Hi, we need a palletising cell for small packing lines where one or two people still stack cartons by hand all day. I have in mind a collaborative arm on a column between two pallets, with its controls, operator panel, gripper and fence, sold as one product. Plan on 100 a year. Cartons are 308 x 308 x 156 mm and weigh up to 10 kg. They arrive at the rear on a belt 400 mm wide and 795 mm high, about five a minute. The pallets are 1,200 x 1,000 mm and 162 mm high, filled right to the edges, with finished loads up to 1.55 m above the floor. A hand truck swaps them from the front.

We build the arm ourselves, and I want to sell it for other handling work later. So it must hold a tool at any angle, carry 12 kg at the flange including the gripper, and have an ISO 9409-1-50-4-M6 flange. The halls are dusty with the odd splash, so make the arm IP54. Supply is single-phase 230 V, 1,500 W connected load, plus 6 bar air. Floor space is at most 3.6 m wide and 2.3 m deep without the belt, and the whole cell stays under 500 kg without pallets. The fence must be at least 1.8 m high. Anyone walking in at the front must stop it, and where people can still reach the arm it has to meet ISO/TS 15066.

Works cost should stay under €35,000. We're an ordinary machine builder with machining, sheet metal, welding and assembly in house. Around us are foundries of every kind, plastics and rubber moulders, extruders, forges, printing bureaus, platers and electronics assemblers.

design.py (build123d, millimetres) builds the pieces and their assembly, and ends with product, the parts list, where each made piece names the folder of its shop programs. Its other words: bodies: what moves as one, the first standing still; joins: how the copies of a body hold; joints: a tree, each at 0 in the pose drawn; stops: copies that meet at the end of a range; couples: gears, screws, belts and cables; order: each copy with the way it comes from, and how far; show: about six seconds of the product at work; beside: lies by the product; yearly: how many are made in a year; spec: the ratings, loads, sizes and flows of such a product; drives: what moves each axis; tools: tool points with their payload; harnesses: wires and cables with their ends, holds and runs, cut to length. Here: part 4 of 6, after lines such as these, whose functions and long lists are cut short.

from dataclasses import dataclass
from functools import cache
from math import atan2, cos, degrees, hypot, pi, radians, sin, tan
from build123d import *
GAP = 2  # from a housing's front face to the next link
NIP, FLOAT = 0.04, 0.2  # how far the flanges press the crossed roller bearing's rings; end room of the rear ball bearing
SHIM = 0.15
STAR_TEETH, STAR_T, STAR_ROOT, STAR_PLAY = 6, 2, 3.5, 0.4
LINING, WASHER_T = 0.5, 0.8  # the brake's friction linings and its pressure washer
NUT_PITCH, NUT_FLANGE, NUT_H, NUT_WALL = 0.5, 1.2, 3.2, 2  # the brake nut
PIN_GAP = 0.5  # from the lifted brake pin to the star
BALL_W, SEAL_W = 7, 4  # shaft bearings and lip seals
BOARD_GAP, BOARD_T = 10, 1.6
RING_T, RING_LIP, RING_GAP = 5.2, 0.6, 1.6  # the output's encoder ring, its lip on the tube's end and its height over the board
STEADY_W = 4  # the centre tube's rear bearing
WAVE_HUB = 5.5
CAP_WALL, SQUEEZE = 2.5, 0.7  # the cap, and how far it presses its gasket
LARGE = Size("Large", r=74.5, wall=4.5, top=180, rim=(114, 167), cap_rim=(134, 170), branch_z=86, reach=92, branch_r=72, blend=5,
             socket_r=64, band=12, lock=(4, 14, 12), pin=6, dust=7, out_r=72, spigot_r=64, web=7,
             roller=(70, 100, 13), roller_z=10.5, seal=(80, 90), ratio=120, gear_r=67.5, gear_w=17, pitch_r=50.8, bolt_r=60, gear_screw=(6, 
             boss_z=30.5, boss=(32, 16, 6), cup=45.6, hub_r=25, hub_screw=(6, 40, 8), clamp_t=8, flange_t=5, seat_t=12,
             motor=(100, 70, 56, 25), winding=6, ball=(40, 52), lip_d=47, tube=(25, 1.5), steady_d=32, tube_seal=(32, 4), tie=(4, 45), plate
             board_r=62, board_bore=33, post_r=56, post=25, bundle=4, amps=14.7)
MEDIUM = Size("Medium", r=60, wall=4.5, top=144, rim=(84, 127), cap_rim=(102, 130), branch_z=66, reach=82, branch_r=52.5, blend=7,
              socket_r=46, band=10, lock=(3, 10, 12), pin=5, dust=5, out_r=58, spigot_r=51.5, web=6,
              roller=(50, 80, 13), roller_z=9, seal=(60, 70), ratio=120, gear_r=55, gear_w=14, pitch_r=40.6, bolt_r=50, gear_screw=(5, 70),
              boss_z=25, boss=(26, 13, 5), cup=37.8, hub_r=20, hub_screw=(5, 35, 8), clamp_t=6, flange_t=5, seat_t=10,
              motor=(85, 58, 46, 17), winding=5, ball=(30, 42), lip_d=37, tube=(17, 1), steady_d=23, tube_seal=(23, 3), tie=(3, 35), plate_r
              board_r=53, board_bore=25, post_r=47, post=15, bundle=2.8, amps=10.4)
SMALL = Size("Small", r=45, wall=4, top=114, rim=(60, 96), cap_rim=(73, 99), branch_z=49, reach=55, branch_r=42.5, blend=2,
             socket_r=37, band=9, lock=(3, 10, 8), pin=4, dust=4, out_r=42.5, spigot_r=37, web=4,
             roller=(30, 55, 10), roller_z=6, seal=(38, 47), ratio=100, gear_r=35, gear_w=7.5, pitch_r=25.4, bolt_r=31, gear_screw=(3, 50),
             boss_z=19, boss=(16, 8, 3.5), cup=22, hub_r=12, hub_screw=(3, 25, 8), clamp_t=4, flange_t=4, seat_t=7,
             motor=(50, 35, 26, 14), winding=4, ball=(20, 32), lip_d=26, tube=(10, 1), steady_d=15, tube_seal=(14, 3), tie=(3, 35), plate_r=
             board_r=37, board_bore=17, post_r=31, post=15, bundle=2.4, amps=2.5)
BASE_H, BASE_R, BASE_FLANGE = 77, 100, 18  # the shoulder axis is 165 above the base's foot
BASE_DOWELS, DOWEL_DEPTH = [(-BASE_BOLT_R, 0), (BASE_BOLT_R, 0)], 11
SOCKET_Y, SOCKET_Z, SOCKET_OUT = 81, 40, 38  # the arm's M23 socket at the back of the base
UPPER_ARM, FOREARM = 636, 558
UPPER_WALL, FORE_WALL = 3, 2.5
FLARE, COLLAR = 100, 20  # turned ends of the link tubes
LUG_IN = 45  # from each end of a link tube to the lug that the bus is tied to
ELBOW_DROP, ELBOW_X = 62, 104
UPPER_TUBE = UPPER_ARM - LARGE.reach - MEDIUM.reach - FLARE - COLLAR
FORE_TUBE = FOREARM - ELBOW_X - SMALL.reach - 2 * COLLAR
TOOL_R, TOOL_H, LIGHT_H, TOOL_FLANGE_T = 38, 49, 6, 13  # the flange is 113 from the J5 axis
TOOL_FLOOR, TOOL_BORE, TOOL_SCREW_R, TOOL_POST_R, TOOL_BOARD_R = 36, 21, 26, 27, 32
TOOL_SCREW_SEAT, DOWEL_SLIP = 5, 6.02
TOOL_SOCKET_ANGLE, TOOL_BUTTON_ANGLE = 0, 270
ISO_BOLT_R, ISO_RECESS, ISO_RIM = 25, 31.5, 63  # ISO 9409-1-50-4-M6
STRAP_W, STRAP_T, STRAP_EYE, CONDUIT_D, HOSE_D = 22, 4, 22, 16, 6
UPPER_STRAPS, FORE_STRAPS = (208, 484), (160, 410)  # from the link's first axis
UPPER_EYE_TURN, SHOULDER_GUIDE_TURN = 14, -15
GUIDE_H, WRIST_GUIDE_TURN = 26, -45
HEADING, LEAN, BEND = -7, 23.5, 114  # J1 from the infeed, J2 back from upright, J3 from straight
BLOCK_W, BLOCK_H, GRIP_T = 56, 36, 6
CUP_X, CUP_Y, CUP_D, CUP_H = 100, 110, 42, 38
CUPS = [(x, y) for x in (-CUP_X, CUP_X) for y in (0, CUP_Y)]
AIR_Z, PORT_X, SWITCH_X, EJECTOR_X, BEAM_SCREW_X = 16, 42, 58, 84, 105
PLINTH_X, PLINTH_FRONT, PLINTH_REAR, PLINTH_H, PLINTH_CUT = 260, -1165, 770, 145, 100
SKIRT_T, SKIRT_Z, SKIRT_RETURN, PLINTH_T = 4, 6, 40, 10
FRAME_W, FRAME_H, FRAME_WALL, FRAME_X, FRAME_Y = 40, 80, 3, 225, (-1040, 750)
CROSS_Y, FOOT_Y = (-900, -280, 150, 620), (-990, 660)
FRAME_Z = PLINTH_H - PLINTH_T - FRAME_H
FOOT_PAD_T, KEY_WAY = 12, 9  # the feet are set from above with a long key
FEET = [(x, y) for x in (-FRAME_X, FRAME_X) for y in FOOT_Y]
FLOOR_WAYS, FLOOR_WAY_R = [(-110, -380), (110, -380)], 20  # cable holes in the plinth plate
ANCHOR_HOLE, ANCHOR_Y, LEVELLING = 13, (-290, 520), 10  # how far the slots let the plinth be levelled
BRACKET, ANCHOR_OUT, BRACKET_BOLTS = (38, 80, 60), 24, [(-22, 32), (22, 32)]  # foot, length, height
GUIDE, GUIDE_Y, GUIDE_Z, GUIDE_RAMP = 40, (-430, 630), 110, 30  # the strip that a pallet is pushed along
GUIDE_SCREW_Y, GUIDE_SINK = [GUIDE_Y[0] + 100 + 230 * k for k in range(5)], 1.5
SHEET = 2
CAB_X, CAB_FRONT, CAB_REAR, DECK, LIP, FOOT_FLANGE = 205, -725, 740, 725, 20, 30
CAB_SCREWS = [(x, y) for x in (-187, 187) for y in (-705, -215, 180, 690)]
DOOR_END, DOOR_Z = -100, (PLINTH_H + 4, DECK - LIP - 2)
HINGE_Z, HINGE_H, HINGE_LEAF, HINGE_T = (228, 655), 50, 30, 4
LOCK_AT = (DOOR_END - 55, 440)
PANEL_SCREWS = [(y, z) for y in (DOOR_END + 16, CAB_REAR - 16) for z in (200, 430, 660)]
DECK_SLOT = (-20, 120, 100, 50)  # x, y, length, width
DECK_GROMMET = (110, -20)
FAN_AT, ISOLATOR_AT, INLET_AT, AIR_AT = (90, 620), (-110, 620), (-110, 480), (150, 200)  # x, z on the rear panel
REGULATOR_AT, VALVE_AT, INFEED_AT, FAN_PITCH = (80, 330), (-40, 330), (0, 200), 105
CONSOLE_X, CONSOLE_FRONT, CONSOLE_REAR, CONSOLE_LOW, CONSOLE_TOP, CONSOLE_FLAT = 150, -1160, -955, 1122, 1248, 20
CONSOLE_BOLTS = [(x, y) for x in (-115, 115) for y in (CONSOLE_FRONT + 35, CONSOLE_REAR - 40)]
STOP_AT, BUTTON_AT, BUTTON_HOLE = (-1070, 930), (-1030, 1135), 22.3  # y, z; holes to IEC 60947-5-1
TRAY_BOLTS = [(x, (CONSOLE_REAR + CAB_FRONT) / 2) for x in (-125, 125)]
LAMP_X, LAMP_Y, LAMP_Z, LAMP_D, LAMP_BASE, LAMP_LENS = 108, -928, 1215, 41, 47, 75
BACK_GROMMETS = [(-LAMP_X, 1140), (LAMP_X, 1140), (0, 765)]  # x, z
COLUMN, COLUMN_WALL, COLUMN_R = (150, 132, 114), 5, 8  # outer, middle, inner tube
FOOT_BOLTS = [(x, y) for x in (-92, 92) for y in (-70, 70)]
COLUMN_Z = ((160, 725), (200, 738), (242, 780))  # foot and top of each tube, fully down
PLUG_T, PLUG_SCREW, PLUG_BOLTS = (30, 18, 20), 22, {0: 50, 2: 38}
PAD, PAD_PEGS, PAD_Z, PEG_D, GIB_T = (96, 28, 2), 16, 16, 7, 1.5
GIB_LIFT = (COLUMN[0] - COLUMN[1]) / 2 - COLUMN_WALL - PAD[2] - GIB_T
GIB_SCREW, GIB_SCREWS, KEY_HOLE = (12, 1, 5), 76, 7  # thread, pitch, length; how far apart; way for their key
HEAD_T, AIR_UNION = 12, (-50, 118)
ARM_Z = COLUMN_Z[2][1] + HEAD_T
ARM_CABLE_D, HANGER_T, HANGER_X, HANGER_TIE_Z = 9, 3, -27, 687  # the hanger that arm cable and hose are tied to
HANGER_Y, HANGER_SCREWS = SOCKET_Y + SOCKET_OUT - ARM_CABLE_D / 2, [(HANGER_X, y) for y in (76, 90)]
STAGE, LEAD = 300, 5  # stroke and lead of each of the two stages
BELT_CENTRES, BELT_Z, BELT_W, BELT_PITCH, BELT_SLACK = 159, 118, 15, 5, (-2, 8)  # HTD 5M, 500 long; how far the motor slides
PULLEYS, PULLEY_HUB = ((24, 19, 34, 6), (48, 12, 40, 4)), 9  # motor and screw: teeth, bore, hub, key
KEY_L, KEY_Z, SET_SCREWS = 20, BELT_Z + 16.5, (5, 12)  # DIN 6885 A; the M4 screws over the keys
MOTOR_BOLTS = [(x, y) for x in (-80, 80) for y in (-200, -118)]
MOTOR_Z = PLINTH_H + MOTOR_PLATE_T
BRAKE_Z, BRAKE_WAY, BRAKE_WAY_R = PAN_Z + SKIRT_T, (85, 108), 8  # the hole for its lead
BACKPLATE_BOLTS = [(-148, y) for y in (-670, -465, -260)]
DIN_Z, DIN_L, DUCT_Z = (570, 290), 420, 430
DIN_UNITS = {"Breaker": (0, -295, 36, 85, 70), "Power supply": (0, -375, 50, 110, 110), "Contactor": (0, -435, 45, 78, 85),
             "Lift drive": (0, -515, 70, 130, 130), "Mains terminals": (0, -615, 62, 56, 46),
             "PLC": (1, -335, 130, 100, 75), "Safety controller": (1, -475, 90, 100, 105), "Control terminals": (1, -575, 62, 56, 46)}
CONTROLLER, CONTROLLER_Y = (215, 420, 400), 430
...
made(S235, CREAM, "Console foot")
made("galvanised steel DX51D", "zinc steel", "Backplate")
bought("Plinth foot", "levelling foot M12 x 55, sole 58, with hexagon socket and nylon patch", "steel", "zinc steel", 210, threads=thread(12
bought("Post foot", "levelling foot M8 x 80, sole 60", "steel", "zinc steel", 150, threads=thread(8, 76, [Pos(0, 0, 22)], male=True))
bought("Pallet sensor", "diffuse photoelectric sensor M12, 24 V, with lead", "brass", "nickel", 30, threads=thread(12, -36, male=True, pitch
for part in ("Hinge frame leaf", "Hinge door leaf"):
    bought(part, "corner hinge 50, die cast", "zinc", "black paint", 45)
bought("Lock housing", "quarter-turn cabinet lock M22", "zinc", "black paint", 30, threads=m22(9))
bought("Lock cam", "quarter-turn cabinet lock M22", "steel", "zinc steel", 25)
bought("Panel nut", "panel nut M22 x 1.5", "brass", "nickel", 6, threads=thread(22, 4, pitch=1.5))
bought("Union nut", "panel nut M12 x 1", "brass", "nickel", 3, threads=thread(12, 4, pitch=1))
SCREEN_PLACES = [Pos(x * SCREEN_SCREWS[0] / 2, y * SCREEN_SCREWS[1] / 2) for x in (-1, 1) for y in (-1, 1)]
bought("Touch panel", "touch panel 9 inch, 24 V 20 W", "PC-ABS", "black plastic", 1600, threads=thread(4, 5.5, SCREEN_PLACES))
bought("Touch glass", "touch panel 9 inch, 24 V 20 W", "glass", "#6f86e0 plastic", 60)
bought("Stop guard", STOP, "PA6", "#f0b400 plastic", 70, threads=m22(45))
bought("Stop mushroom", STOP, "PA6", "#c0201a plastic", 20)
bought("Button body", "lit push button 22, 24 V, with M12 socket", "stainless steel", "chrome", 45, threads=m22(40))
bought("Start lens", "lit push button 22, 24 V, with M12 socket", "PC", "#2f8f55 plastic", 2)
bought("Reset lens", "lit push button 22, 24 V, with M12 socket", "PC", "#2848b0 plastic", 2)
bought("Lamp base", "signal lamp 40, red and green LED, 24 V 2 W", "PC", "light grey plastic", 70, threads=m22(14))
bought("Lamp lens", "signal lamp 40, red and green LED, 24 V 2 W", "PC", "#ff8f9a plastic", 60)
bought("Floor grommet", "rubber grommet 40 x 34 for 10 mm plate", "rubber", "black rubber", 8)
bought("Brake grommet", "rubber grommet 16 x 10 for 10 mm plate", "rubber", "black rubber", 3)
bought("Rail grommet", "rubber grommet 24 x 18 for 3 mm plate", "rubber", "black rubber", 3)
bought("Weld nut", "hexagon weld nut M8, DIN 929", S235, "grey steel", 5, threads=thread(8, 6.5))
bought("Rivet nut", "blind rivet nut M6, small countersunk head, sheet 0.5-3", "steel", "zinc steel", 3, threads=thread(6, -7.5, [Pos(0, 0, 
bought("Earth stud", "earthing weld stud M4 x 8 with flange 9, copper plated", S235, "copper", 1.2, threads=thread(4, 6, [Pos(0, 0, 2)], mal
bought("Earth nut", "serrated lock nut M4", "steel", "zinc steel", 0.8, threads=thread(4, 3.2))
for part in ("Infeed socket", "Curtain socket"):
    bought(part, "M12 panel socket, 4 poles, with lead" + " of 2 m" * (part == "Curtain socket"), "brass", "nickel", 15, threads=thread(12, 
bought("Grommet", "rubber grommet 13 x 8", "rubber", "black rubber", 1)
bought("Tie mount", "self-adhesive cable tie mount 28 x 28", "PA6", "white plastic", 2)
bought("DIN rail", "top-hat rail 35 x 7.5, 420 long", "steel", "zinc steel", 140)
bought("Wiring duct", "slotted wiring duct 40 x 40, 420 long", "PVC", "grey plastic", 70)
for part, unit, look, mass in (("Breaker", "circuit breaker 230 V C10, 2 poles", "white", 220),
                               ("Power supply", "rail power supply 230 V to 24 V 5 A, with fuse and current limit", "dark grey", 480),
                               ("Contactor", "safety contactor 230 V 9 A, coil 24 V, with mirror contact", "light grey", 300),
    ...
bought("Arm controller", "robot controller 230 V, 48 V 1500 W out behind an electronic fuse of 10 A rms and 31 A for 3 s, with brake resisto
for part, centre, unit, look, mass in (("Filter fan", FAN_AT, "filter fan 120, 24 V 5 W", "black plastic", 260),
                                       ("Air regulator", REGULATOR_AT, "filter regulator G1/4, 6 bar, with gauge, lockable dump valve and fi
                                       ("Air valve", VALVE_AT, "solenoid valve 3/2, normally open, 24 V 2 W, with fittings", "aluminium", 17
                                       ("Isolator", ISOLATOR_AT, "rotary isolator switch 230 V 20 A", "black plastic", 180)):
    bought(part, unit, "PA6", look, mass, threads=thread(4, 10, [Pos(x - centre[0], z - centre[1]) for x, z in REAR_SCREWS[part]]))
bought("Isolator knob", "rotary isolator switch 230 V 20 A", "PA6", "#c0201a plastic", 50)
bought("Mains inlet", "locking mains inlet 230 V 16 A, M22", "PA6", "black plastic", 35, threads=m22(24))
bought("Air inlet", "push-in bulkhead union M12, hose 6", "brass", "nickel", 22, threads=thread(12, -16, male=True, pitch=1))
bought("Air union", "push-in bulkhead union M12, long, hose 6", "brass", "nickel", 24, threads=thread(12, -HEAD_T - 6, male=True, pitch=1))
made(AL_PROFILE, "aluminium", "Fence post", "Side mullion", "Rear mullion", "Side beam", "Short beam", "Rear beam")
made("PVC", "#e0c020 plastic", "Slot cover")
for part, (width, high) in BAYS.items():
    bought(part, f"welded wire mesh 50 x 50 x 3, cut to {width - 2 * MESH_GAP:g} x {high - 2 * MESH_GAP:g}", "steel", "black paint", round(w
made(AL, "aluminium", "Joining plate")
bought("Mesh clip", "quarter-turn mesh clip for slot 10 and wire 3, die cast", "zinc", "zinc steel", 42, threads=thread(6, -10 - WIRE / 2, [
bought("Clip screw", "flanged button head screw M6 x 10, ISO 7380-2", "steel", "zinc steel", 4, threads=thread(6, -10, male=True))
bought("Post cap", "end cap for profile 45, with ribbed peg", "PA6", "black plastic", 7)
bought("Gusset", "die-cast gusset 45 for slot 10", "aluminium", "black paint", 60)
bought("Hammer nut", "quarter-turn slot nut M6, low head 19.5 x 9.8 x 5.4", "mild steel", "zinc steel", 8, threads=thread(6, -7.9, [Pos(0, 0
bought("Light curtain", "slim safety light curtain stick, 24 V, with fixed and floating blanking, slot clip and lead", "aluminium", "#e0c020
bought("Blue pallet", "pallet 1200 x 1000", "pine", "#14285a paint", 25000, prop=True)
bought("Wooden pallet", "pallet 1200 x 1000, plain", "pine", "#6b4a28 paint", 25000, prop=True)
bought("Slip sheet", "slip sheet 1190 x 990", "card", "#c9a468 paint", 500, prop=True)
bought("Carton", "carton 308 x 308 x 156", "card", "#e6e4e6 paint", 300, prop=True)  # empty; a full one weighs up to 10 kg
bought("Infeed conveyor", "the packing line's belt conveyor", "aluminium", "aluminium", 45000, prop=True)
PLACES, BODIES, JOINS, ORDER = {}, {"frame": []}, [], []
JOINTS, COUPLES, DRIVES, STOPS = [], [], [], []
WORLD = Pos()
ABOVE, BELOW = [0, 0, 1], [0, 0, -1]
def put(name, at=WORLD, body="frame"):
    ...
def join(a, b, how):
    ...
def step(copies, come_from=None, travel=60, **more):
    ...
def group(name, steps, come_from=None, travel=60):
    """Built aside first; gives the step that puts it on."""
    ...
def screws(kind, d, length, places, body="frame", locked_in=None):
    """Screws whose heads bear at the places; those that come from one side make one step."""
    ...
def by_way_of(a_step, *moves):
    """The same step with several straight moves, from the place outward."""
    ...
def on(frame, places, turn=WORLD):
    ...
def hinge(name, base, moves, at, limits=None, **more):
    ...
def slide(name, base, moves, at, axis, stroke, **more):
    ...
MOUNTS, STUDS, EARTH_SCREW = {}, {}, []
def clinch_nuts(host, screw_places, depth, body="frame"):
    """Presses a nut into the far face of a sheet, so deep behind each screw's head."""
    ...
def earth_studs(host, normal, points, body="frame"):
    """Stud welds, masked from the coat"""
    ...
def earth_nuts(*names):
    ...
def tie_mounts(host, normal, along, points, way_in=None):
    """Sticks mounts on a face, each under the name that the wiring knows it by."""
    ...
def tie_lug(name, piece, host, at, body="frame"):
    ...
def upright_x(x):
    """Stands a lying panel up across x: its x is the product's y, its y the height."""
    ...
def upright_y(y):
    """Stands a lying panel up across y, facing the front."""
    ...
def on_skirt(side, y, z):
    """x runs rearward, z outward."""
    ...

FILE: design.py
def place_plinth():
    plate = put("Plinth plate", Pos(0, 0, PLINTH_H - PLINTH_T))
    steps = [step(plate)]
    runners = [join(put("Frame runner", Pos(x, FRAME_Y[0], FRAME_Z)), plate, "weld") for x in (-FRAME_X, FRAME_X)]  # MIG, stitched
    crosses = [join(put("Frame crosspiece", Pos(FRAME_X - FRAME_W / 2, y, FRAME_Z) * Rot(0, 0, 90)), plate, "weld") for y in CROSS_Y]
    JOINS.extend([cross, runner, "weld"] for cross in crosses for runner in runners)
    pads = [join(put("Foot pad", Pos(x, y, FRAME_Z - FOOT_PAD_T)), runner, "weld") for x, runner in zip((-FRAME_X, FRAME_X), runners) for y in FOOT_Y]
    steps += [step(copies, BELOW, 100) for copies in (join(put("Belt pan"), plate, "weld"), runners, crosses, pads)]
    steps.append(step(join(put("Nose skirt", Pos(0, 0, SKIRT_Z)), plate, "weld"), BELOW, 150))
    for side in (-1, 1):
        skirt = join(put("Side skirt", upright_x(side * (PLINTH_X - SKIRT_T / 2) - SKIRT_T / 2)), plate, "weld")
        nuts = [join(put("Weld nut", facing((side * (PLINTH_X - SKIRT_T), y, z), (-side, 0, 0))), skirt, "weld") for y, z in SKIRT_NUTS]  # projection welds
        steps.append(group(skirt.lower(), [step(skirt), step(nuts, [-side, 0, 0])], BELOW, 150))
    steps += [step(join(put("Rear skirt", upright_y(PLINTH_REAR)), plate, "weld"), BELOW, 150),
              earth_studs(plate, ABOVE, {"plinth": (-100, -660, PLINTH_H), "for console": (80, -680, PLINTH_H)}),
              step([put("Plinth foot", Pos(x, y)) for x, y in FEET], BELOW, 80)]
    for cross, y, place in zip(crosses[1:], CROSS_Y[1:], ("front", "rear")):
        steps.append(tie_mounts(cross, BELOW, (0, 1, 0), {f"under {k + 1} {place}": (x, y, FRAME_Z) for k, (x, _) in enumerate(FLOOR_WAYS)}))
    steps.append(tie_mounts(plate, ABOVE, (0, 1, 0), {"floor right": (126, -120, PLINTH_H), "floor outer": (157, -120, PLINTH_H), "console floor": (-40, -680, PLINTH_H),
                                                       "brake rear": (135, 0, PLINTH_H), "brake front": (70, -290, PLINTH_H)}))
    steps.append(step([join(put("Floor grommet", Pos(x, y, PLINTH_H)), plate, "snap") for x, y in FLOOR_WAYS], ABOVE))
    steps.append(step(join(put("Brake grommet", Pos(*BRAKE_WAY, PLINTH_H)), plate, "snap"), ABOVE))
    steps += [step([put("Pallet sensor", on_skirt(side, *PALLET_SENSOR)), put("Curtain socket", on_skirt(side, *RAIL_WAY_AT))], [side, 0, 0]) for side in (-1, 1)]
    ORDER.extend(steps + earth_nuts("plinth", "for console"))


def anchor_plinth(side):
    """On site, once the feet are levelled; the anchors are set before the guide covers them."""
    outward, brackets = [side, 0, 0], [Pos(side * PLINTH_X, y) * Rot(0, 0, 180 * (side < 0)) for y in ANCHOR_Y]
    ORDER.extend([step([put("Anchor bracket", at) for at in brackets], outward),
                  *screws("Cap screw", 8, 16, [on_skirt(side, y + along, z) * Pos(0, 0, SKIRT_T) for y in ANCHOR_Y for along, z in BRACKET_BOLTS]),
                  step(put("Pallet guide", on_skirt(side, 0, GUIDE_Z)), outward),
                  *screws("Countersunk screw", 6, 45, [on_skirt(side, y, GUIDE_Z) * Pos(0, 0, GUIDE - GUIDE_SINK) for y in GUIDE_SCREW_Y])])


# ---------------------------------------------------------------- lifting column
def glides(tube, body, faces, outward=WORLD):
    """Screws, gib and pad on each of these faces of a tube; the screws go in from outside the tube."""
    steps = []
    for at in on(WORLD, faces, Pos(0, 0, GIB_LIFT)):
        steps += [step([put("Gib screw", at * Pos(side * GIB_SCREWS / 2, 0), body) for side in (-1, 1)], way(at * outward), 10), step(put("Gib", at, body), way(at), 8),
                  step(join(put("Glide pad", at * Pos(0, 0, GIB_T), body), tube, "press"), way(at), 8)]
    return steps

def place_column():
    bodies, plugs, tubes = ("frame", "middle stage", "top stage"), ("Bearing block-1", "Middle plug-1", "Inner plug-1"), []
    for k, (name, body) in enumerate(zip(("Outer tube", "Middle tube", "Inner tube"), bodies)):
        foot, top = COLUMN_Z[k]
        tube = put(name, Pos(0, 0, foot), body)
        inside = glides(tube, body, on(WORLD, column_faces(COLUMN[k] - 2 * COLUMN_WALL, top - PAD_Z), FLIP), FLIP) if k < 2 else []
        outside = glides(tube, body, column_faces(COLUMN[k], foot + PAD_Z)) if k > 0 else []
        tubes.append([group(name.lower(), [step(tube), *inside], ABOVE, 640) if inside else step(tube, ABOVE, 640),
                      *screws("Countersunk screw", 5, 12, plug_screws(COLUMN[k] - 2 * SINK, foot + PLUG_T[k] / 2), body, plugs[k]), *outside])
    screw, lower = put("Lift screw", WORLD, "lift screw"), put("Lower ball nut", WORLD, bodies[1])
    hollow, upper = put("Hollow screw", WORLD, "hollow screw"), put("Upper ball nut", WORLD, bodies[2])
    seat = COLUMN_Z[0][0]
    bearing_block = put("Bearing block", Pos(0, 0, seat))
    steps = [step([screw, lower, hollow, upper]), step(put("Inner plug", Pos(0, 0, COLUMN_Z[2][0]), bodies[2]), ABOVE, 360),
             *screws("Cap screw", 6, 30, nut_bolts(1, COLUMN_Z[2][0] + PLUG_T[2]), bodies[2], upper),
             step(put("Middle plug", Pos(0, 0, COLUMN_Z[1][0]), bodies[1]), BELOW, 120),
             *screws("Cap screw", 6, 25, on(WORLD, nut_bolts(0, COLUMN_Z[1][0]), FLIP), bodies[1], lower), step(bearing_block, BELOW, 90)]
    for z in (seat + 11, seat):
        rings = [join(put("Screw bearing inner", Pos(0, 0, z), "lift screw"), screw, "press"), join(put("Screw bearing outer", Pos(0, 0, z)), bearing_block, "press")]
        steps.append(step(rings, BELOW, 80))
    motor_at, pulleys, keyed = Pos(0, -BELT_CENTRES, MOTOR_Z), [], []
    motor, shaft = put("Lift motor", motor_at), put("Lift motor shaft", motor_at, "lift motor")
    for k, (part, y, body) in enumerate((("Motor", -BELT_CENTRES, "lift motor"), ("Screw", 0, "lift screw"))):
        pulleys.append(put(f"{part} pulley", Pos(0, y, BELT_Z), body))
        keyed.append([step(put(f"{part} key", facing((key_top(k) - PULLEYS[k][3], y, KEY_Z), (1, 0, 0), ABOVE), body), [1, 0, 0], 10), step(pulleys[k], BELOW),
                      *screws("Set screw", 4, SET_SCREWS[k], on(Pos(0, y, BELT_Z), over_key(key_top(k) + SET_SCREWS[k])), body, pulleys[k])])
    steps += [step(put("Bearing nut", Pos(0, 0, seat), "lift screw"), BELOW), step(put("Foot plate", Pos(0, 0, PLINTH_H)), BELOW), *keyed[1],
              *screws("Cap screw", 10, 35, on(WORLD, plug_bolts(0, PLINTH_H), FLIP), locked_in=bearing_block), *tubes[2], *tubes[1], *tubes[0]]
    drive = [step(put("Motor plate", Pos(0, 0, PLINTH_H))), step([motor, shaft], ABOVE), *screws("Cap screw", 5, 16, servo_bolts(MOTOR_Z + 8), locked_in="Motor plate-1"), *keyed[0]]
    belt = put("Lift belt", Pos(0, 0, BELT_Z + 0.5))
    ORDER.extend([step([put("Screw brake", Pos(0, 0, BRAKE_Z)), put("Screw brake disc", Pos(0, 0, BRAKE_Z), "lift screw")], ABOVE),
                  *screws("Cap screw", 4, 8, brake_bolts(BRAKE_Z + 4), locked_in="Belt pan-1"),
                  group("column", steps, ABOVE), *screws("Cap screw", 10, 25, [Pos(x, y, seat) for x, y in FOOT_BOLTS]), group("lift motor", drive, ABOVE),
                  step(belt, in_place="threaded"),  # it is hooked round both pulleys as the motor comes down
                  *screws("Cap screw", 8, 16, [Pos(x, y, MOTOR_Z) for x, y in MOTOR_BOLTS])])
    slide("lift", "frame", bodies[1], [0, 0, DECK], ABOVE, STAGE)
    slide("lift top", bodies[1], bodies[2], [0, 0, DECK], ABOVE, STAGE)  # both stages rise together: 600 in all
    hinge("lift screw", "frame", "lift screw", Pos(0, 0, seat + 11))
    hinge("lift motor", "frame", "lift motor", motor_at)
    hinge("hollow screw", bodies[1], "hollow screw", Pos(0, 0, COLUMN_Z[2][0] - 12))
    COUPLES.extend([{"follows": "lift screw", "drive": "lift", "ratio": -360 / LEAD, "between": [screw, lower], "unit": True},
                    {"follows": "hollow screw", "drive": "lift screw", "ratio": 1, "between": [hollow, screw], "unit": True},
                    {"follows": "lift top", "drive": "hollow screw", "ratio": -LEAD / 360, "between": [upper, hollow], "unit": True},
                    {"follows": "lift motor", "drive": "lift screw", "between": pulleys, "belt": belt}])
    # At the first stage: 2.39 N m x 2 on a lead of 5 at 0.75; the drive caps the peak to spare the screw. The arm has half the force and twice the speed.
    DRIVES.append({"joint": "lift", "by": [motor, shaft], "rated": 4500, "peak": 7000, "speed": 100, "brake": True})
    STOPS.extend({"joint": joint, "at": at, "between": meet} for joint, meet in (("lift", [lower, screw]), ("lift top", [upper, hollow])) for at in (0, STAGE))


def place_column_head():
    top, body = COLUMN_Z[2][1], "top stage"
    plate = put("Head plate", Pos(0, 0, top), body)
    ORDER.extend([step(join(put("Deck collar", Pos(0, 0, DECK)), "Hood-1", "glue"), ABOVE, 80),
                  step(join(put("Stage collar", Pos(0, 0, COLUMN_Z[1][1]), "middle stage"), "Middle tube-1", "glue"), ABOVE),
                  step(put("Head plug", Pos(0, 0, top - PLUG_T[2]), body), ABOVE),
                  *screws("Countersunk screw", 5, 12, plug_screws(COLUMN[2] - 2 * SINK, top - PLUG_T[2] / 2), body, "Head plug-1"),
                  group("head plate", [step(plate), step([join(put("Dowel", Pos(x, y, top + 3), body), plate, "press") for x, y in BASE_DOWELS], ABOVE),
                                       step(put("Air union", Pos(*AIR_UNION, ARM_Z), body), ABOVE), step(put("Union nut", Pos(*AIR_UNION, top) * FLIP, body), BELOW, 20),
                                       step(put("Cable hanger", WORLD, body), BELOW),
                                       *screws("Button screw", 4, 12, [Pos(x, y, top - HANGER_T) * FLIP for x, y in HANGER_SCREWS], body, plate)], ABOVE, 120),
                  *screws("Cap screw", 10, 30, plug_bolts(2, ARM_Z), body, "Head plug-1")])


PIECES["Dowel"] = {"bought": "ISO2338 6x18"}
PIECES["Clinch nut"] = {"bought": "CLINCH M4"}
PIECES["Nut M4"] = {"bought": "ISO4032 M4"}


# ---------------------------------------------------------------- control gear, cabinet, console
def unit_place(name):
    return on_backplate(DIN_UNITS[name][1], DIN_Z[DIN_UNITS[name][0]])


def inside_rear(at):
    return facing((at[0], CAB_REAR - SHEET, at[1]), (0, -1, 0), (1, 0, 0))


def outside_rear(at):
    return facing((at[0], CAB_REAR, at[1]), (0, 1, 0), (-1, 0, 0))


def through_panel(copies, at, nut_name="Panel nut", body="frame", travel=50):
    """A unit goes in from outside, its nut on from inside."""
    return [step(copies, way(at), travel), step(put(nut_name, at * Pos(0, 0, -SHEET) * FLIP, body), way(at * FLIP), travel)]


def floor_screws(places):
    return screws("Button screw", 6, 12, [Pos(x, y, PLINTH_H + SHEET) for x, y in places])


def place_controls():
    rails = [put("DIN rail", on_backplate(BACKPLATE_MID, z)) for z in DIN_Z]
    fixing, = screws("Button screw", 4, 6, [on_backplate(*at) * Pos(0, 0, 1) for at in (*BACKPLATE_HOLES, EARTH_AT)])
    EARTH_SCREW.append(fixing["put"][-1])
    plate = put("Backplate")
    ORDER.extend([group("backplate", [step(plate), *clinch_nuts(plate, [on_backplate(*at) for at in (*BACKPLATE_HOLES, EARTH_AT)], SHEET)], ABOVE),
                  *floor_screws(BACKPLATE_BOLTS), step([*rails, put("Wiring duct", on_backplate(BACKPLATE_MID, DUCT_Z))], [1, 0, 0]), fixing,
                  step([join(put(name, unit_place(name)), rails[unit[0]], "snap") for name, unit in DIN_UNITS.items()], [1, 0, 0]),
                  step(put("Arm controller", Pos(0, CONTROLLER_Y, PLINTH_H)), ABOVE), *floor_screws(CONTROLLER_BOLTS)])


SIDE_SCREWS = [facing((CAB_X, y, z), (1, 0, 0)) for y, z in PANEL_SCREWS]
HINGE_SCREWS = [facing((CAB_X - 18, CAB_FRONT - HINGE_T, z), (0, -1, 0)) for z in HINGE_HOLES]


def place_cabinet():
    hood = put("Hood")
    front, rear = (join(put(name, upright_y(y)), hood, "weld") for name, y in (("Front panel", CAB_FRONT + SHEET), ("Rear panel", CAB_REAR)))  # TIG, dressed
    frame = join(join(join(put("Side frame"), hood, "weld"), front, "weld"), rear, "weld")
    wall = SHEET - CAB_X
    steps = [step(hood), *[tie_lug(name, "Tie lug", hood, facing((wall, y, 600), (1, 0, 0), ABOVE)) for name, y in (("hose drop", 60), ("cable drop", 180))],
             group("side frame", [step(frame), *clinch_nuts(frame, SIDE_SCREWS, 2 * SHEET)], BELOW),
             group("front panel", [step(front), *clinch_nuts(front, HINGE_SCREWS, HINGE_T + SHEET),
                                   earth_studs(front, (0, 1, 0), {"cabinet": (-60, CAB_FRONT + SHEET, 650), "for door": (130, CAB_FRONT + SHEET, 560)})], [0, -1, 0]),
             group("rear panel", [step(rear), earth_studs(rear, (0, -1, 0), {"for side panel": (150, CAB_REAR - SHEET, 500)})], [0, 1, 0]),
             *earth_nuts("cabinet", "for door", "for side panel"),
             step(join(put("Slot liner", Pos(*DECK_SLOT[:2], DECK)), hood, "glue"), ABOVE), step(join(put("Grommet", Pos(*DECK_GROMMET, DECK)), hood, "snap"), ABOVE)]
    steps += [tie_mounts(hood, (1, 0, 0), (0, 1, 0), {"wall rear": (wall, 480, 700), "wall middle": (wall, -60, 700), "low front": (wall, -80, 200), "low rear": (wall, 560, 200),
                                                      "hose wall": (wall, 330, 560)}, (0, 0, -DECK)),
              tie_mounts(hood, BELOW, (0, 1, 0), {"deck left front": (-105, -420, DECK - SHEET), "deck left rear": (-105, 300, DECK - SHEET),
                                                 "deck bus": (DECK_GROMMET[0], 110, DECK - SHEET)})]
    for name, at in (("Filter fan", FAN_AT), ("Air valve", VALVE_AT), ("Isolator", ISOLATOR_AT)):
        steps += [step(put(name, inside_rear(at)), [0, -1, 0]), *screws("Button screw", 4, 10, [outside_rear(hole) for hole in REAR_SCREWS[name]])]
    steps += [step([put("Isolator knob", outside_rear(ISOLATOR_AT)), put("Air regulator", outside_rear(REGULATOR_AT))], [0, 1, 0]),
              *screws("Button screw", 4, 10, [inside_rear(hole) for hole in REAR_SCREWS["Air regulator"]])]
    steps += through_panel(put("Mains inlet", outside_rear(INLET_AT)), outside_rear(INLET_AT))
    for name, at in (("Air inlet", AIR_AT), ("Infeed socket", INFEED_AT)):
        steps += through_panel(put(name, outside_rear(at)), outside_rear(at), "Union nut")
    ORDER.extend([group("cabinet", steps, ABOVE, 700), *[by_way_of(*floor_screws([(x, y)]), (0, 0, 60), (170 - x, 0, 0), (0, 60 if y < -600 else -20, 0), (100, 0, 0)) for x, y in CAB_SCREWS]])


def place_doors():
    middle = sum(DOOR_Z) / 2
    face, pin = CAB_X + 0.5, Pos(CAB_X + HINGE_T, CAB_FRONT - HINGE_T)
    door = put("Door", upright_x(face - SHEET), "door")
    rib = join(put("Stiffener", Pos(face - SHEET, DOOR_END - 120, middle), "door"), door, "weld")  # spot welds
    lock = facing((face, *LOCK_AT), (1, 0, 0), (0, 1, 0))
    barrel, cam = put("Lock housing", lock, "door"), put("Lock cam", lock, "lock")
    leaf_screws = [facing((face + HINGE_T, CAB_FRONT + 18, z), (1, 0, 0)) for z in HINGE_HOLES]
    steps = [step(door), *clinch_nuts(door, leaf_screws, HINGE_T + SHEET, "door"), step(rib, [-1, 0, 0]),
             earth_studs(door, (-1, 0, 0), {"door": (face - SHEET, CAB_FRONT + 65, 560)}, "door"), *earth_nuts("door"), *through_panel(barrel, lock, body="door")]
    for z in HINGE_Z:
        steps.append(step([put("Hinge frame leaf", pin * Pos(0, 0, z)), put("Hinge door leaf", pin * Pos(0, 0, z), "door")], [1, 0, 0]))
    steps += screws("Button screw", 4, 8, leaf_screws, "door")
    ORDER.extend([group("door", steps, [1, 0, 0], 80), *screws("Button screw", 4, 8, HINGE_SCREWS), by_way_of(step(cam), (-30, 0, 0), (0, 200, 0), (120, 0, 0))])
    side = put("Side panel", upright_x(CAB_X - SHEET))
    rib = join(put("Stiffener", Pos(CAB_X - SHEET, (DOOR_END + CAB_REAR) / 2, middle)), side, "weld")  # spot welds
    stud = earth_studs(side, (-1, 0, 0), {"side panel": (CAB_X - SHEET, 660, 500)})
    ORDER.extend([group("side panel", [step(side), step(rib, [-1, 0, 0]), stud, *earth_nuts("side panel")], [1, 0, 0]), *screws("Button screw", 4, 8, SIDE_SCREWS)])
    hinge("door", "frame", "door", pin * Pos(0, 0, HINGE_Z[0]) * FLIP, [0, 150], after={"lock": 90, "full pallet": PALLET_OUT})
    hinge("lock", "door", "lock", lock, [0, 90], holds_by=[cam, barrel])


def back_grommet(k):
    return facing((BACK_GROMMETS[k][0], CONSOLE_REAR, BACK_GROMMETS[k][1]), (0, 1, 0))


def place_console():
    shell = put("Console shell")
    top, foot = join(put("Console top"), shell, "weld"), join(put("Console foot", Pos(0, 0, PLINTH_H)), shell, "weld")  # TIG, dressed
    sole = group("console foot", [step(foot), earth_studs(foot, ABOVE, {"console": (80, CONSOLE_REAR - 30, PLINTH_H + SKIRT_T)})], BELOW)
    tray = put("Duct tray")
    ORDER.extend([group("console", [step(shell), step(top, ABOVE, 150), sole, *earth_nuts("console")], ABOVE),
                  *[by_way_of(*screws("Cap screw", 8, 12, [Pos(x, y, PLINTH_H + SKIRT_T)]), (0, 0, 100), (-x, 0, 0), (0, CONSOLE_REAR + 100 - y, 0)) for x, y in CONSOLE_BOLTS],
                  group("duct tray", [step(tray), *clinch_nuts(tray, DUCT_SCREWS, 2 * SHEET)], ABOVE), *floor_screws(TRAY_BOLTS),
                  tie_mounts(tray, ABOVE, (0, 1, 0), {"console tray": (0, CONSOLE_REAR + 30, PLINTH_H + SHEET)}),
                  tie_mounts(shell, (0, 1, 0), (0, 0, 1), {f"console {name}": (0, CONSOLE_FRONT + SHEET, z) for name, z in (("low", 330), ("middle", 780), ("high", 970))}, (0, 190, 0)),
                  step([put("Touch panel", CONSOLE_FACE), join(put("Touch glass", CONSOLE_FACE * Pos(0, 6, 5.5)), "Touch panel-1", "glue")], way(CONSOLE_FACE)),
                  *screws("Button screw", 4, 6, on(CONSOLE_FACE * Pos(0, 0, -SHEET), SCREEN_PLACES, FLIP))])
    stop = console_side(1, *STOP_AT)
    ORDER.extend(through_panel([put("Stop guard", stop), put("Stop mushroom", stop)], stop))
    for side, lens in ((1, "Start lens"), (-1, "Reset lens")):
        at = console_side(side, *BUTTON_AT)
        ORDER.extend(through_panel([put("Button body", at), put(lens, at * Pos(0, 0, 8))], at))
    back = put("Console back")
    steps = [step(back), *clinch_nuts(back, BACK_SCREWS, 2 * SHEET), step(join(put("Lamp shelf"), back, "weld"), [0, 1, 0]),  # spot welds
             step([join(put("Grommet", back_grommet(k)), back, "snap") for k in range(len(BACK_GROMMETS))], [0, 1, 0]),
             tie_mounts(back, (0, -1, 0), (0, 0, 1), {"console bus": (0, CONSOLE_REAR - SHEET, 900)})]
    for x in (-LAMP_X, LAMP_X):
        at = Pos(x, LAMP_Y, LAMP_Z)
        steps += through_panel([put("Lamp base", at), put("Lamp lens", at * Pos(0, 0, LAMP_BASE))], at, travel=30)
    ORDER.extend([group("console back", steps, [0, 1, 0]), *screws("Button screw", 4, 8, BACK_SCREWS),
                  step(put("Duct cover"), ABOVE), *screws("Button screw", 4, 8, DUCT_SCREWS)])


# ---------------------------------------------------------------- the arm
def next_housing(output):
    """The wrist housing whose branch sits on this output."""
    return output * Pos(0, 0, -GAP) * branch(SMALL).inverse()


# Each joint has a housing frame H and an output frame O on the same axis.
O1 = Pos(0, 0, ARM_Z + BASE_H + GAP)
H1 = O1 * Rot(0, 0, 180 + HEADING)
O2 = H1 * branch(LARGE) * Pos(0, 0, GAP)
H2 = O2 * Rot(0, 0, 180 - LEAN)
H3 = H2 * Pos(UPPER_ARM, 0, LARGE.branch_z - MEDIUM.branch_z) * Rot(0, 0, 180)
O3 = H3 * Rot(0, 0, 180 + BEND)
H4 = O3 * Pos(FOREARM, 0, SMALL.branch_z - GAP - ELBOW_DROP) * Rot(0, 180, 0)
O4 = H4 * Rot(0, 0, 90 + BEND - LEAN)
H5 = next_housing(O4)
O5 = H5 * Rot(0, 0, -90)
H6 = next_housing(O5)
O6 = H6 * Rot(0, 0, 90)
TOOL = O6 * Pos(0, 0, -GAP)
FLANGE = TOOL * Pos(0, 0, -TOOL_H - TOOL_FLANGE_T)
BEAM = FLANGE * Pos(0, CUP_Y / 2, -BLOCK_H)
# Rated torque is the motor's x ratio x 0.7; J1 to J3 reach the last sixth of their speed by field weakening.
# name, size, housing frame, output frame, the housing's link, the output's link, range, angle as drawn, rated, peak, speed
AXES = [("J1", LARGE, H1, O1, "shoulder", "top stage", 270, HEADING, 315, 630, 120),
        ("J2", LARGE, H2, O2, "upper arm", "shoulder", 180, -LEAN, 315, 630, 120),
        ("J3", MEDIUM, H3, O3, "upper arm", "forearm", 166, BEND, 150, 333, 180),
        ("J4", SMALL, H4, O4, "forearm", "wrist 1", 180, 0, 29, 66, 180),
        ("J5", SMALL, H5, O5, "wrist 1", "wrist 2", 180, 90, 29, 66, 180),
        ("J6", SMALL, H6, O6, "wrist 2", "tool", 270, 0, 29, 66, 180)]
MODULES = {}  # each joint's copies by their short names


def spigot_pins(j, mouth, r, spigot, body):
    name = f"Dowel {j.pin}x{2 * j.pin}"
    PIECES[name] = {"bought": f"ISO2338 {j.pin}x{2 * j.pin}"}
    return [step(join(put(name, at, body), spigot, "press"), way(at), 20) for at in on(mouth, pin_places(j, r - j.pin, -j.band / 2))]

def place_joint(name, j, fixed, turning, link, out, limit, drawn, rated, peak, speed):
    """Builds one joint module aside, and gives its group's name."""
    fast, c = f"{name} rotor", MODULES.setdefault(name, {})
    front, rear, shim_z = way(fixed * FLIP), way(fixed), j.roller_z + j.roller[2] - NIP / 2
    for body, frame, parts in (
            (link, fixed, {"housing": 0, "motor casing": 0, "stator": j.stack_z, "circular spline": j.gear_z, "carrier": 0, "roller outer": j.roller_z, "retainer": 0,
                           "output seal": 1, "rear flange": 0, "drive board": j.board_z, "dust band": -1, "outer shim": shim_z}),
            (fast, fixed, {"rotor shaft": 0, "rotor": j.stack_z - 1, "wave generator": j.gear_z, "brake spring": j.rear_ball_z + BALL_W, "brake washer": j.washer_z,
                           "brake nut": j.nut_z, "motor ring": j.nut_z + NUT_FLANGE, "steady outer": j.shaft_end - STEADY_W}),
            (f"{name} star", fixed, {"brake star": j.star_z}),
            (out, turning, {"output flange": 0, "roller inner": j.roller_z, "hub": 0, "flexspline": j.boss_z, "clamp ring": j.clamp_z, "centre tube": j.tube_seat,
                            "inner shim": shim_z, "steady inner": j.shaft_end - STEADY_W}),
            (out, fixed, {"output ring": j.ring_z})):
        c.update({part: put(f"{j.name} {part}", frame * Pos(0, 0, z), body) for part, z in parts.items()})
    c["shaft seal"] = put(f"{j.name} shaft seal", fixed * Pos(0, 0, j.front_ball_z - 0.3) * FLIP, link)
    c["tube seal"] = put(f"{j.name} tube seal", fixed * Pos(0, 0, j.nose_z + j.tube_seal[1] + 0.5) * FLIP, fast)
    linings = [join(put(f"{j.name} brake lining", fixed * Pos(0, 0, z), f"{name} star"), c["brake star"], "glue") for z in (j.star_z - LINING, j.star_z + STAR_T)]
    balls = []
    for z, seat in ((j.front_ball_z, "motor casing"), (j.rear_ball_z, "rear flange")):
        balls.append([join(put(f"{j.name} ball inner", fixed * Pos(0, 0, z), fast), c["rotor shaft"], "press"), join(put(f"{j.name} ball outer", fixed * Pos(0, 0, z), link), c[seat], "glue")])
    for a, b in (("centre tube", "hub"), ("steady inner", "centre tube"), ("tube seal", "rotor shaft"), ("shaft seal", "motor casing"), ("output seal", "retainer")):
        join(c[a], c[b], "press")
    for a, b in (("stator", "motor casing"), ("rotor", "rotor shaft"), ("wave generator", "rotor shaft"), ("steady outer", "rotor shaft"), ("motor ring", "brake nut"),
                 ("roller outer", "carrier"), ("roller inner", "hub"), ("dust band", "housing")):
        join(c[a], c[b], "glue")  # retaining compound; contact glue under the band
    shims = [put(f"{j.name} friction shim", turning * Pos(0, 0, z), out) for z in (j.tube_z, j.boss_z - SHIM)]
    for stack in ([c[part] for part in ("retainer", "carrier", "circular spline", "motor casing")], [c["output flange"], shims[0], c["hub"], shims[1], c["flexspline"], c["clamp ring"]]):
        JOINS.extend([a, b, "glue"] for a, b in zip(stack, stack[1:]))  # flange sealant keeps the grease in; the screws carry the load
    brake = fixed * solenoid_place(j)
    c["solenoid"], pin = put("Brake solenoid", brake, link), put("Brake pin", brake, f"{name} brake pin")
    shaft = group(f"{name} shaft", [step(c["rotor shaft"]), step(c["rotor"], rear), step(balls[0], front), step(balls[1], rear), step(c["tube seal"], front)], rear, 100)
    motor = group(f"{name} motor", [step(c["motor casing"]), step(c["stator"], rear), shaft, step(c["shaft seal"], front), step(c["wave generator"], front),
                                    *screws("Set screw", 3, 4, on(fixed, radial(j.end_r + 4, j.gear_z - j.gear_w - WAVE_HUB / 2, 1, 0)), fast, c["wave generator"])], rear, j.top)
    cup = group(f"{name} cup", [step(c["hub"]), step(c["centre tube"], rear), step(shims[1], rear, j.top), step(c["flexspline"], rear, j.top), step(c["clamp ring"], rear, j.top),
                                step(c["inner shim"], front)])
    bearing = group(f"{name} bearing", [step(c["carrier"]), step(c["outer shim"], front), step([c["roller outer"], c["roller inner"]], front)], front, 80)
    lid = group(f"{name} retainer", [step(c["retainer"]), step(c["output seal"], front)], front)
    star = group(f"{name} lined star", [step(c["brake star"]), step(linings[0], front), step(linings[1], rear)], rear, 80)
    flange = group(f"{name} flange", [step(c["output flange"]), *spigot_pins(j, turning * Pos(0, 0, -GAP), j.spigot_r, c["output flange"], out)], front)
    bushes = []
    for part, host, at in (("wire bush", "centre tube", turning * Pos(0, 0, j.ring_z + RING_T)), ("wire grip", "output flange", turning * Pos(0, 0, j.hub_seat) * FLIP)):
        c[part] = join(put(f"{j.name} {part}", at, out), c[host], "press")
        bushes.append(step(c[part], way(at)))
    c["posts"] = [put(f"Standoff M3x{j.post}", at, link) for at in on(fixed, post_places(j, j.board_z + BOARD_T))]
    c["tie arm"] = join(put("Tie arm", fixed * Pos(-j.post_r, 0, j.tie_z), link), c["posts"][1], "glue")
    # The two splines are meshed in the open, the wave generator enters them last, and the housing goes over the finished stack.
    group(name, [cup, bearing, step(c["circular spline"], rear, j.top), motor, lid, step(c["housing"], rear, j.top),
                 *screws("Cap screw", *j.gear_screw, on(fixed, gear_places(j, j.gear_seat), FLIP), link, c["housing"]), step(shims[0], front), flange,
                 *screws("Cap screw", *j.hub_screw[:2], on(turning, hub_places(j, j.hub_seat), FLIP), out, c["clamp ring"]), step(c["dust band"], front),
                 step(c["rear flange"], rear, 80), *screws("Cap screw", *j.tie, on(fixed, tie_places(j, j.deck_z)), link, c["housing"]),
                 step([c["steady inner"], c["steady outer"]], rear, 80), step(c["brake spring"], rear, 80), step(c["brake washer"], rear, 80), star,
                 step(join(c["brake nut"], c["rotor shaft"], "glue"), rear, 80),  # thread locker
                 step(c["motor ring"], rear, 80), step([c["solenoid"], pin], rear, 80),
                 *screws("Cap screw", 2, 4, [brake * Pos(x, y, 1) for x, y, _ in SOLENOID_EARS], link, c["rear flange"]),
                 step([put(f"Standoff M3x{BOARD_GAP}", at, link) for at in on(fixed, post_places(j, j.deck_z))], rear, 80),
                 step(c["drive board"], rear), step(c["posts"], rear), step(c["tie arm"], rear), step(c["output ring"], rear),
                 *screws("Set screw", 3, 10, on(fixed * Pos(0, 0, j.ring_z), ring_screw(j, j.tube[0] / 2 + 10)), out, c["output ring"]), *bushes])
    base, moves = (out, link) if j is LARGE else (link, out)
    hinge(name, base, moves, fixed * Pos(0, 0, j.roller_z + j.roller[2] / 2), [-limit - drawn, limit - drawn])
    hinge(fast, link, fast, fixed * Pos(0, 0, j.stack_z))
    hinge(f"{name} brake slip", fast, f"{name} star", fixed * Pos(0, 0, j.star_z + STAR_T / 2), holds_by=[c["brake washer"], linings[0]])  # the wave spring presses them
    slide(f"{name} brake", link, f"{name} brake pin", spot(brake, 0, 0, 3.5), way(brake, -1, 0, 0), PIN_GAP + STAR_ROOT, holds_by=[pin, c["solenoid"]])  # drawn lifted
    COUPLES.append({"follows": fast, "drive": name, "ratio": j.ratio if j is LARGE else -j.ratio, "between": [c["wave generator"], c["flexspline"]], "unit": True})
    DRIVES.append({"joint": name, "by": [c["stator"], c["rotor"]], "rated": rated, "peak": peak, "speed": speed, "brake": True})
    return "@" + name


def mount_joint(name, host, moving_on):
    """Radial screws hold a joint's output flange in the host's socket; a trim ring hides them."""
    _, j, _, turning, _, out, *_ = next(axis for axis in AXES if axis[0] == name)
    mouth = turning * Pos(0, 0, -GAP)
    fixing = screws("Countersunk screw", *j.lock[:2], on(mouth, lock_places(j, j.out_r)), out, MODULES[name]["output flange"])
    trim = join(put(f"{j.name} trim ring", mouth * Pos(0, 0, -j.band), out), host, "glue")  # transfer tape: it peels off to free the screws
    return [moving_on, *fixing, step(trim, in_place="opened")]


def mount_tube(j, mouth, host, spigot, body, moving_on):
    """Couples a link tube's spigot to a socket; a rubber band hides the screws."""
    band = join(put(f"{j.name} seam band", mouth * Pos(0, 0, -j.band), body), host, "press")
    ORDER.extend([moving_on, *screws("Countersunk screw", *j.lock[:2], on(mouth, lock_places(j, j.branch_r)), body, spigot),
                  step(band, in_place="opened")])  # endless: it waits stretched on the tube and is slid into its groove


UPPER_LINE = H2 * Pos(0, 0, LARGE.branch_z) * Rot(0, 90, 0) * Rot(0, 0, UPPER_EYE_TURN - 90)  # z along the link, x toward the hose
FORE_LINE = O3 * Pos(0, 0, -GAP - ELBOW_DROP) * Rot(0, 90, 0) * Rot(0, 0, -90)


def place_link(body, tube_name, line, start, ends, strap_name, r, stations):
    tube = put(tube_name, line * Pos(0, 0, start), body)
    steps, pins = [step(tube)], []
    wall, length = (UPPER_WALL, UPPER_TUBE) if body == "upper arm" else (FORE_WALL, FORE_TUBE)
    for name, z, out in (("near", LUG_IN, -1), ("far", length - LUG_IN, 1)):
        lug = tie_lug(f"{body} {name}", "Link lug", tube, line * facing((r - wall, 0, start + z), (-1, 0, 0), ABOVE), body)
        steps.append(by_way_of(lug, Vector(lug["from"]) * 15, Vector(way(line)) * out * 2 * LUG_IN))
    for name, j, at in ends:
        spigot = join(put(name, at, body), tube, "weld")  # TIG, dressed flush
        steps.append(step(spigot, way(at * FLIP)))
        pins += spigot_pins(j, at, j.socket_r, spigot, body)
    steps += pins
    for z in stations:
        at = line * Pos(0, 0, z)
        steps += [step(join(put(strap_name, at, body), tube, "clamp"), way(line), 450), *screws("Button screw", 4, 25, [at * strap_screw(r)], body),
                  step(put("Nut M4", at * strap_screw(r) * Pos(0, 0, -CONDUIT_D - 6) * FLIP, body), way(at, 0, -1, 0), 12)]
    return group(body, steps, way(line))


def place_arm():
    j1, j2, j3, j4, j5, j6 = (place_joint(*axis) for axis in AXES)
    housings = {name: copies["housing"] for name, copies in MODULES.items()}
    base = put("Base", Pos(0, 0, ARM_Z), "top stage")
    inlet = put("Arm socket", facing((0, SOCKET_Y, ARM_Z + SOCKET_Z), (0, 1, 0), (0, 0, 1)), "top stage")
    ORDER.extend([group("base", [step(base), step(inlet, [0, 1, 0])], ABOVE), *screws("Cap screw", 10, 30, base_bolts(ARM_Z + BASE_FLANGE), "top stage", "Head plate-1")])
    ORDER.extend(mount_joint("J1", base, group("shoulder", [step(j1), *mount_joint("J2", housings["J1"], step(j2, way(O2)))], ABOVE)))
    low, high = H2 * branch(LARGE), H3 * branch(MEDIUM)
    mount_tube(LARGE, low, housings["J2"], "Upper arm flare-1", "upper arm",
               place_link("upper arm", "Upper arm tube", UPPER_LINE, LARGE.reach + FLARE, (("Upper arm flare", LARGE, low), ("Upper arm end", MEDIUM, high)), "Upper arm strap", MEDIUM.branch_r, UPPER_STRAPS))
    mount_tube(MEDIUM, high, housings["J3"], "Upper arm end-1", "upper arm", step(j3, way(UPPER_LINE)))
    elbow = put("Elbow", O3 * Pos(0, 0, -GAP), "forearm")
    ORDER.extend(mount_joint("J3", elbow, step(elbow, way(O3 * FLIP))))
    low, high = O3 * Pos(0, 0, -GAP) * ELBOW_MOUTH, H4 * branch(SMALL)
    mount_tube(SMALL, low, elbow, "Forearm end-1", "forearm",
               place_link("forearm", "Forearm tube", FORE_LINE, ELBOW_X + COLLAR, (("Forearm end", SMALL, low), ("Forearm end", SMALL, high)), "Forearm strap", SMALL.branch_r, FORE_STRAPS))
    mount_tube(SMALL, high, housings["J4"], "Forearm end-2", "forearm", step(j4, way(FORE_LINE)))
    wrist = group("wrist", [step(j5), *mount_joint("J5", housings["J6"], step(j6, way(O5 * FLIP), 30))], way(O4 * FLIP), 30)
    ORDER.extend(mount_joint("J4", housings["J5"], wrist))
    shell, floor, down = put("Tool housing", TOOL, "tool"), 6 - TOOL_FLOOR, way(TOOL * FLIP)
    lens = join(put("Light ring", TOOL * Pos(0, 0, -TOOL_H), "tool"), shell, "glue")  # clear silicone, which seals the windows
    tool = group("tool end", [step(shell), step(lens, down), step(put("Tool flange", FLANGE, "tool"), down),
                              *screws("Cap screw", 4, 16, on(FLANGE, tool_screws(TOOL_SCREW_SEAT), FLIP), "tool", shell),
                              step([put("Standoff M3x6", at, "tool") for at in on(TOOL, tool_posts(-TOOL_FLOOR))], way(TOOL)),
                              step(put("Tool board", TOOL * Pos(0, 0, floor), "tool"), way(TOOL)), *screws("Button screw", 3, 6, on(TOOL, tool_posts(floor + BOARD_T)), "tool"),
                              *[step(put(name, TOOL * tool_port(angle), "tool"), way(TOOL * tool_port(angle)))
                                for name, angle in (("Tool socket", TOOL_SOCKET_ANGLE), ("Teach button", TOOL_BUTTON_ANGLE))]], down)
    ORDER.extend(mount_joint("J6", shell, tool))
    for name, j, fixed, _, link, *_ in AXES:
        lid = MODULES[name]["cap"] = put(f"{j.name} cap", fixed, link)
        steps = [step(lid), step(join(put(f"{j.name} gasket", fixed, link), lid, "glue"), way(fixed * FLIP))]
        if name in GUIDES:
            steps.append(step(join(put(*GUIDES[name], link), lid, "glue"), way(fixed)))
        fixing = [put("Sealing screw", at, link) for at in on(fixed, post_places(j, j.post_z + CAP_WALL))]
        ORDER.extend([group(f"{name} cap", steps, way(fixed), 70), step(fixing, way(fixed))])
    ORDER.append(step(join(put("Barrel guide", BARREL_GUIDE, "wrist 1"), housings["J5"], "glue"), way(BARREL_GUIDE, 1, 0, 0)))


BARREL_GUIDE = H5 * Pos(0, 0, SMALL.branch_z) * Rot(0, 0, 180)  # on the axis of J4
GUIDES = {"J1": ("Shoulder guide", H1 * Pos(0, 0, LARGE.top) * Rot(0, 0, SHOULDER_GUIDE_TURN)),
          "J6": ("Wrist guide", H6 * Pos(0, 0, SMALL.top) * Rot(0, 0, WRIST_GUIDE_TURN))}


def cup_place(x, y):
    """On the gripper plate, with x toward the gripper's middle."""
    return FLANGE * Pos(x, y, -BLOCK_H) * Rot(0, 0, 180 * (x > 0))


def place_gripper():
    up, down, body = way(FLANGE), way(FLANGE * FLIP), "tool"
    under = FLANGE * Pos(0, 0, -BLOCK_H - GRIP_T)
    fittings = [("Push fitting", at) for at in BEAM_PORTS] + [("Port plug", at) for at in BEAM_ENDS] + [*zip(("Vacuum switch", "Ejector"), BEAM_TOPS)]
    beam = group("gripper beam", [step(put("Gripper beam", BEAM, body))] + [step(put(name, BEAM * at, body), way(BEAM * at)) for name, at in fittings], up)
    steps = [step(put("Gripper plate", under, body))]
    for x, y in CUPS:
        steps += [step([put(name, under * Pos(x, y), body) for name in ("Cup stem", "Suction cup")], down), step(put("Cup elbow", cup_place(x, y), body), up)]
    spacer = put("Gripper block", FLANGE, body)
    steps += [beam, *screws("Cap screw", 4, 12, [under * Pos(x, CUP_Y / 2) * FLIP for x in (-BEAM_SCREW_X, BEAM_SCREW_X)], body, "Gripper beam-1"), step(spacer, up),
              step(join(put("Dowel", FLANGE * Pos(ISO_BOLT_R, 0, -10), body), spacer, "press"), up)]
    ORDER.extend([group("gripper", steps, down), *screws("Cap screw", 6, 50, on(under, flange_bolts(0), FLIP), body, "Tool flange-1")])


# ---------------------------------------------------------------- fence
def quarter_turn(copy, at):
    return step(copy, way(at), 14, turn={"at": spot(at), "axis": way(at), "angle": 90})


def hammer_nuts(seats, t):
    """In a profile's slot, under screws whose heads bear on a piece so thick."""
    return [quarter_turn(put("Hammer nut", at), at) for at in on(WORLD, seats, Pos(0, 0, -t - SLOT_LIP))]


def gusset(corner, a, b, in_slots=(True, True)):
    """In the corner between faces that run along a and b; each screw draws a hammer nut onto a profile's lips, or goes into a rivet nut in the rail."""
    at = facing(corner, Vector(*a).cross(Vector(*b)), a)
    seats = on(at, GUSSET_SEATS)
    return [*hammer_nuts([seat for seat, slot in zip(seats, in_slots) if slot], GUSSET_T), step(put("Gusset", at), way(at, 1, 1, 0), 5),
            *[by_way_of(s, Vector(s["from"]) * 46, Vector(way(at)) * 60) for s in screws("Button screw", 6, 16, seats)]]


def bay(name, side, centre, along, posts, beams):
    """Gives the steps that fit the gussets, and those that hang the mesh from outside; beams from the top down."""
    at = facing(centre, Vector(*along).cross(Vector(0, 0, 1)), along)
    (width, high), wires, outside = BAYS[name], put(name, at), way(at, 0, 0, side)
    (_, across, dx), (_, rows, dy) = map(mesh_cells, BAYS[name])
    seats, fixing = [], []
    for hand, post in zip((-1, 1), posts):
        seats += [(post, (hand * width / 2, (row - (rows - 1) / 2) * dy), (-hand, 0)) for row in (1, rows // 2, rows - 2)]
        for up in (1, -1)[:len(beams)]:
            fixing += gusset(spot(at, hand * width / 2, up * high / 2), way(at, -hand, 0, 0), (0, 0, -up))
    if across > 2:
        seats += [(beam, ((across + 1) % 2 * dx / 2, up * high / 2), (0, -up)) for up, beam in zip((1, -1), beams)]
    clips = [(host, facing(spot(at, *point), way(at, *inward, 0), Vector(outside).cross(Vector(way(at, *inward, 0))))) for host, point, inward in seats]
    return fixing, [*[quarter_turn(join(join(put("Mesh clip", clip), wires, "clamp"), host, "clamp"), clip) for host, clip in clips],
                    step(wires, outside), step([put("Clip screw", clip * CLIP_SCREW) for _, clip in clips], outside, 20)]


def curtain_place(side):
    return Pos(side * (FENCE_X - PROFILE / 2), FRONT_POST, CURTAIN_Z) * Rot(0, 0, 180 * (side > 0))


def place_fence(side):
    x, half, hand = side * FENCE_X, PROFILE / 2, "Right" if side > 0 else "Left"
    back, inward, outward = [0, 1, 0], [-side, 0, 0], [side, 0, 0]
    rail_at, tie_at = Pos(side * RAIL_X, RAIL_FRONT), Pos(side * (PLINTH_X + RAIL_FLANGE), RAIL_Y) * Rot(0, 0, -90 * side)
    rail = put(f"{hand} floor rail", rail_at)
    tie = join(put("Rear floor rail", tie_at), rail, "weld")  # MIG
    flange = join(put("Rail flange", upright_x(side * (PLINTH_X + RAIL_FLANGE / 2) - RAIL_FLANGE / 2)), tie, "weld")
    stay = join(put("Post stay", upright_x(side * (END_POST - half - STAY_T / 2) - STAY_T / 2)), tie, "weld")
    deep, high, length = PALLET_STOP
    stops = [join(put("Pallet stop", Pos(side * (PLINTH_X + GUIDE + out), RAIL_Y - (RAIL + deep) / 2, (RAIL - high) / 2) * Rot(0, 0, -90 * side)), tie, "weld") for out in (length / 2, PALLET[0] - 1.5 * length)]
    down, across = (step(join(put("Rail grommet", at), rail, "snap"), way(at)) for at in on(rail_at, curtain_ways(side)))
    sole = [step(rail), step(tie, inward), step(flange, inward), step(stay, ABOVE), step(stops, [0, -1, 0]),
            step(join(put("Rail end", facing((side * RAIL_X, RAIL_FRONT, RAIL / 2), (0, -1, 0))), rail, "weld"), [0, -1, 0]),
            step([join(put("Rivet nut", at), rail, "crimp") for at in on(rail_at, rivet_places(side))], ABOVE), down, by_way_of(across, Vector(outward) * 15, Vector(back) * RAIL)]
    anchors = [*on(rail_at, rail_anchors(side)), tie_at * REAR_ANCHOR]

    def post(at, footed=False):
        copy = put("Fence post", Pos(*at, RAIL))
        steps = [step(copy), step(join(put("Post cap", Pos(*at, FENCE_H)), copy, "press"), ABOVE)]
        group(copy.lower(), steps + [step(put("Post foot", Pos(*at)), BELOW)] if footed else steps)
        return copy

    def on_rail(y):
        core, = screws("Cap screw", 8, 20, [Pos(x, y, RAIL - RAIL_WALL) * FLIP])
        return [{**core, "travel": 100}, *gusset((x - side * half, y, RAIL), inward, ABOVE, (False, True))]

    def beams(name, start, along, heights):
        return [put(name, facing((*start, z), along, ABOVE)) for z in heights]

    first, second, third = (post((x, y)) for y in (FRONT_POST, SIDE_POST, SIDE_POST + PROFILE))
    corner, last = post((x, FENCE_REAR), True), post((side * END_POST, FENCE_REAR), True)
    mullion, rear_mullion = put("Side mullion", Pos(x, SIDE_MULLION, RAIL)), put("Rear mullion", Pos(side * REAR_MULLION, FENCE_REAR, LOW_RAIL + PROFILE))
    tall, framed, both = (RAIL + FENCE_H - PROFILE) / 2, (LOW_RAIL + FENCE_H) / 2, (FENCE_H - half, LOW_RAIL + half)
    long = beams("Side beam", (x, FRONT_POST + half), back, both[:1])
    short = beams("Short beam", (x, SIDE_POST + PROFILE + half), back, both)
    rear = beams("Rear beam", (x - side * half, FENCE_REAR), inward, both)
    bays = [bay("Side mesh", side, (x, (FRONT_POST + SIDE_MULLION) / 2, tall), back, (first, mullion), long),
            bay("Side mesh", side, (x, (SIDE_MULLION + SIDE_POST) / 2, tall), back, (mullion, second), long),
            bay("Short mesh", side, (x, (SIDE_POST + PROFILE + FENCE_REAR) / 2, framed), back, (third, corner), short),
            bay("Outer mesh", side, (side * (FENCE_X + REAR_MULLION) / 2, FENCE_REAR, framed), inward, (corner, rear_mullion), rear),
            bay("Inner mesh", side, (side * (REAR_MULLION + END_POST) / 2, FENCE_REAR, framed), inward, (rear_mullion, last), rear)]
    splices = [facing((x + side * half, SIDE_POST + half, z), outward, back) for z in SPLICE_Z]
    on_splices = [at * Pos(*hole, SPLICE[2]) * Rot(0, 0, 90) for at in splices for hole in SPLICE_HOLES]
    on_stay = [facing((side * (END_POST - half - STAY_T), FENCE_REAR, z), inward, ABOVE) for z in STAY_SCREW_Z]
    wall = [step("@" + first.lower(), ABOVE), *on_rail(FRONT_POST), step(mullion, back), *on_rail(SIDE_MULLION),
            step(long, back, 30), step("@" + second.lower(), back), *on_rail(SIDE_POST), step("@" + third.lower(), back), *on_rail(SIDE_POST + PROFILE),
            *hammer_nuts(on_splices, SPLICE[2]), step([put("Joining plate", at) for at in splices], outward), *screws("Cap screw", 6, 14, on_splices),
            step(join(put("Slot cover", Pos(x, FENCE_FRONT, RAIL) * Rot(0, 0, -90)), first, "snap"), [0, -1, 0]),
            step(join(put("Light curtain", curtain_place(side)), first, "clamp"), inward),
            step(join(put("Rail cap", facing((side * RAIL_X, PLINTH_REAR, RAIL / 2), back)), rail, "press"), back)]
    ORDER.extend([group(f"{hand.lower()} side", sole + wall, outward, 20),  # built lying, then stood up
                  *screws("Cap screw", 8, 20, [on_skirt(side, y, z) * Pos(0, 0, RAIL_FLANGE) for y, z in RAIL_BOLTS]),
                  step([join(put("Rail plug", at * Pos(0, 0, RAIL)), host, "snap") for at, host in zip(anchors, (rail, rail, tie))], ABOVE),  # once the anchors are set
                  step(short, back, 30), step("@" + corner.lower(), back), step(rear, inward, 30), step(rear_mullion, back),
                  group(f"{hand.lower()} end post", [step("@" + last.lower()), *hammer_nuts(on_stay, STAY_T)], back), *screws("Button screw", 6, 16, on_stay),
                  *[s for fixing, _ in bays for s in fixing], *[s for _, hanging in bays for s in hanging]])
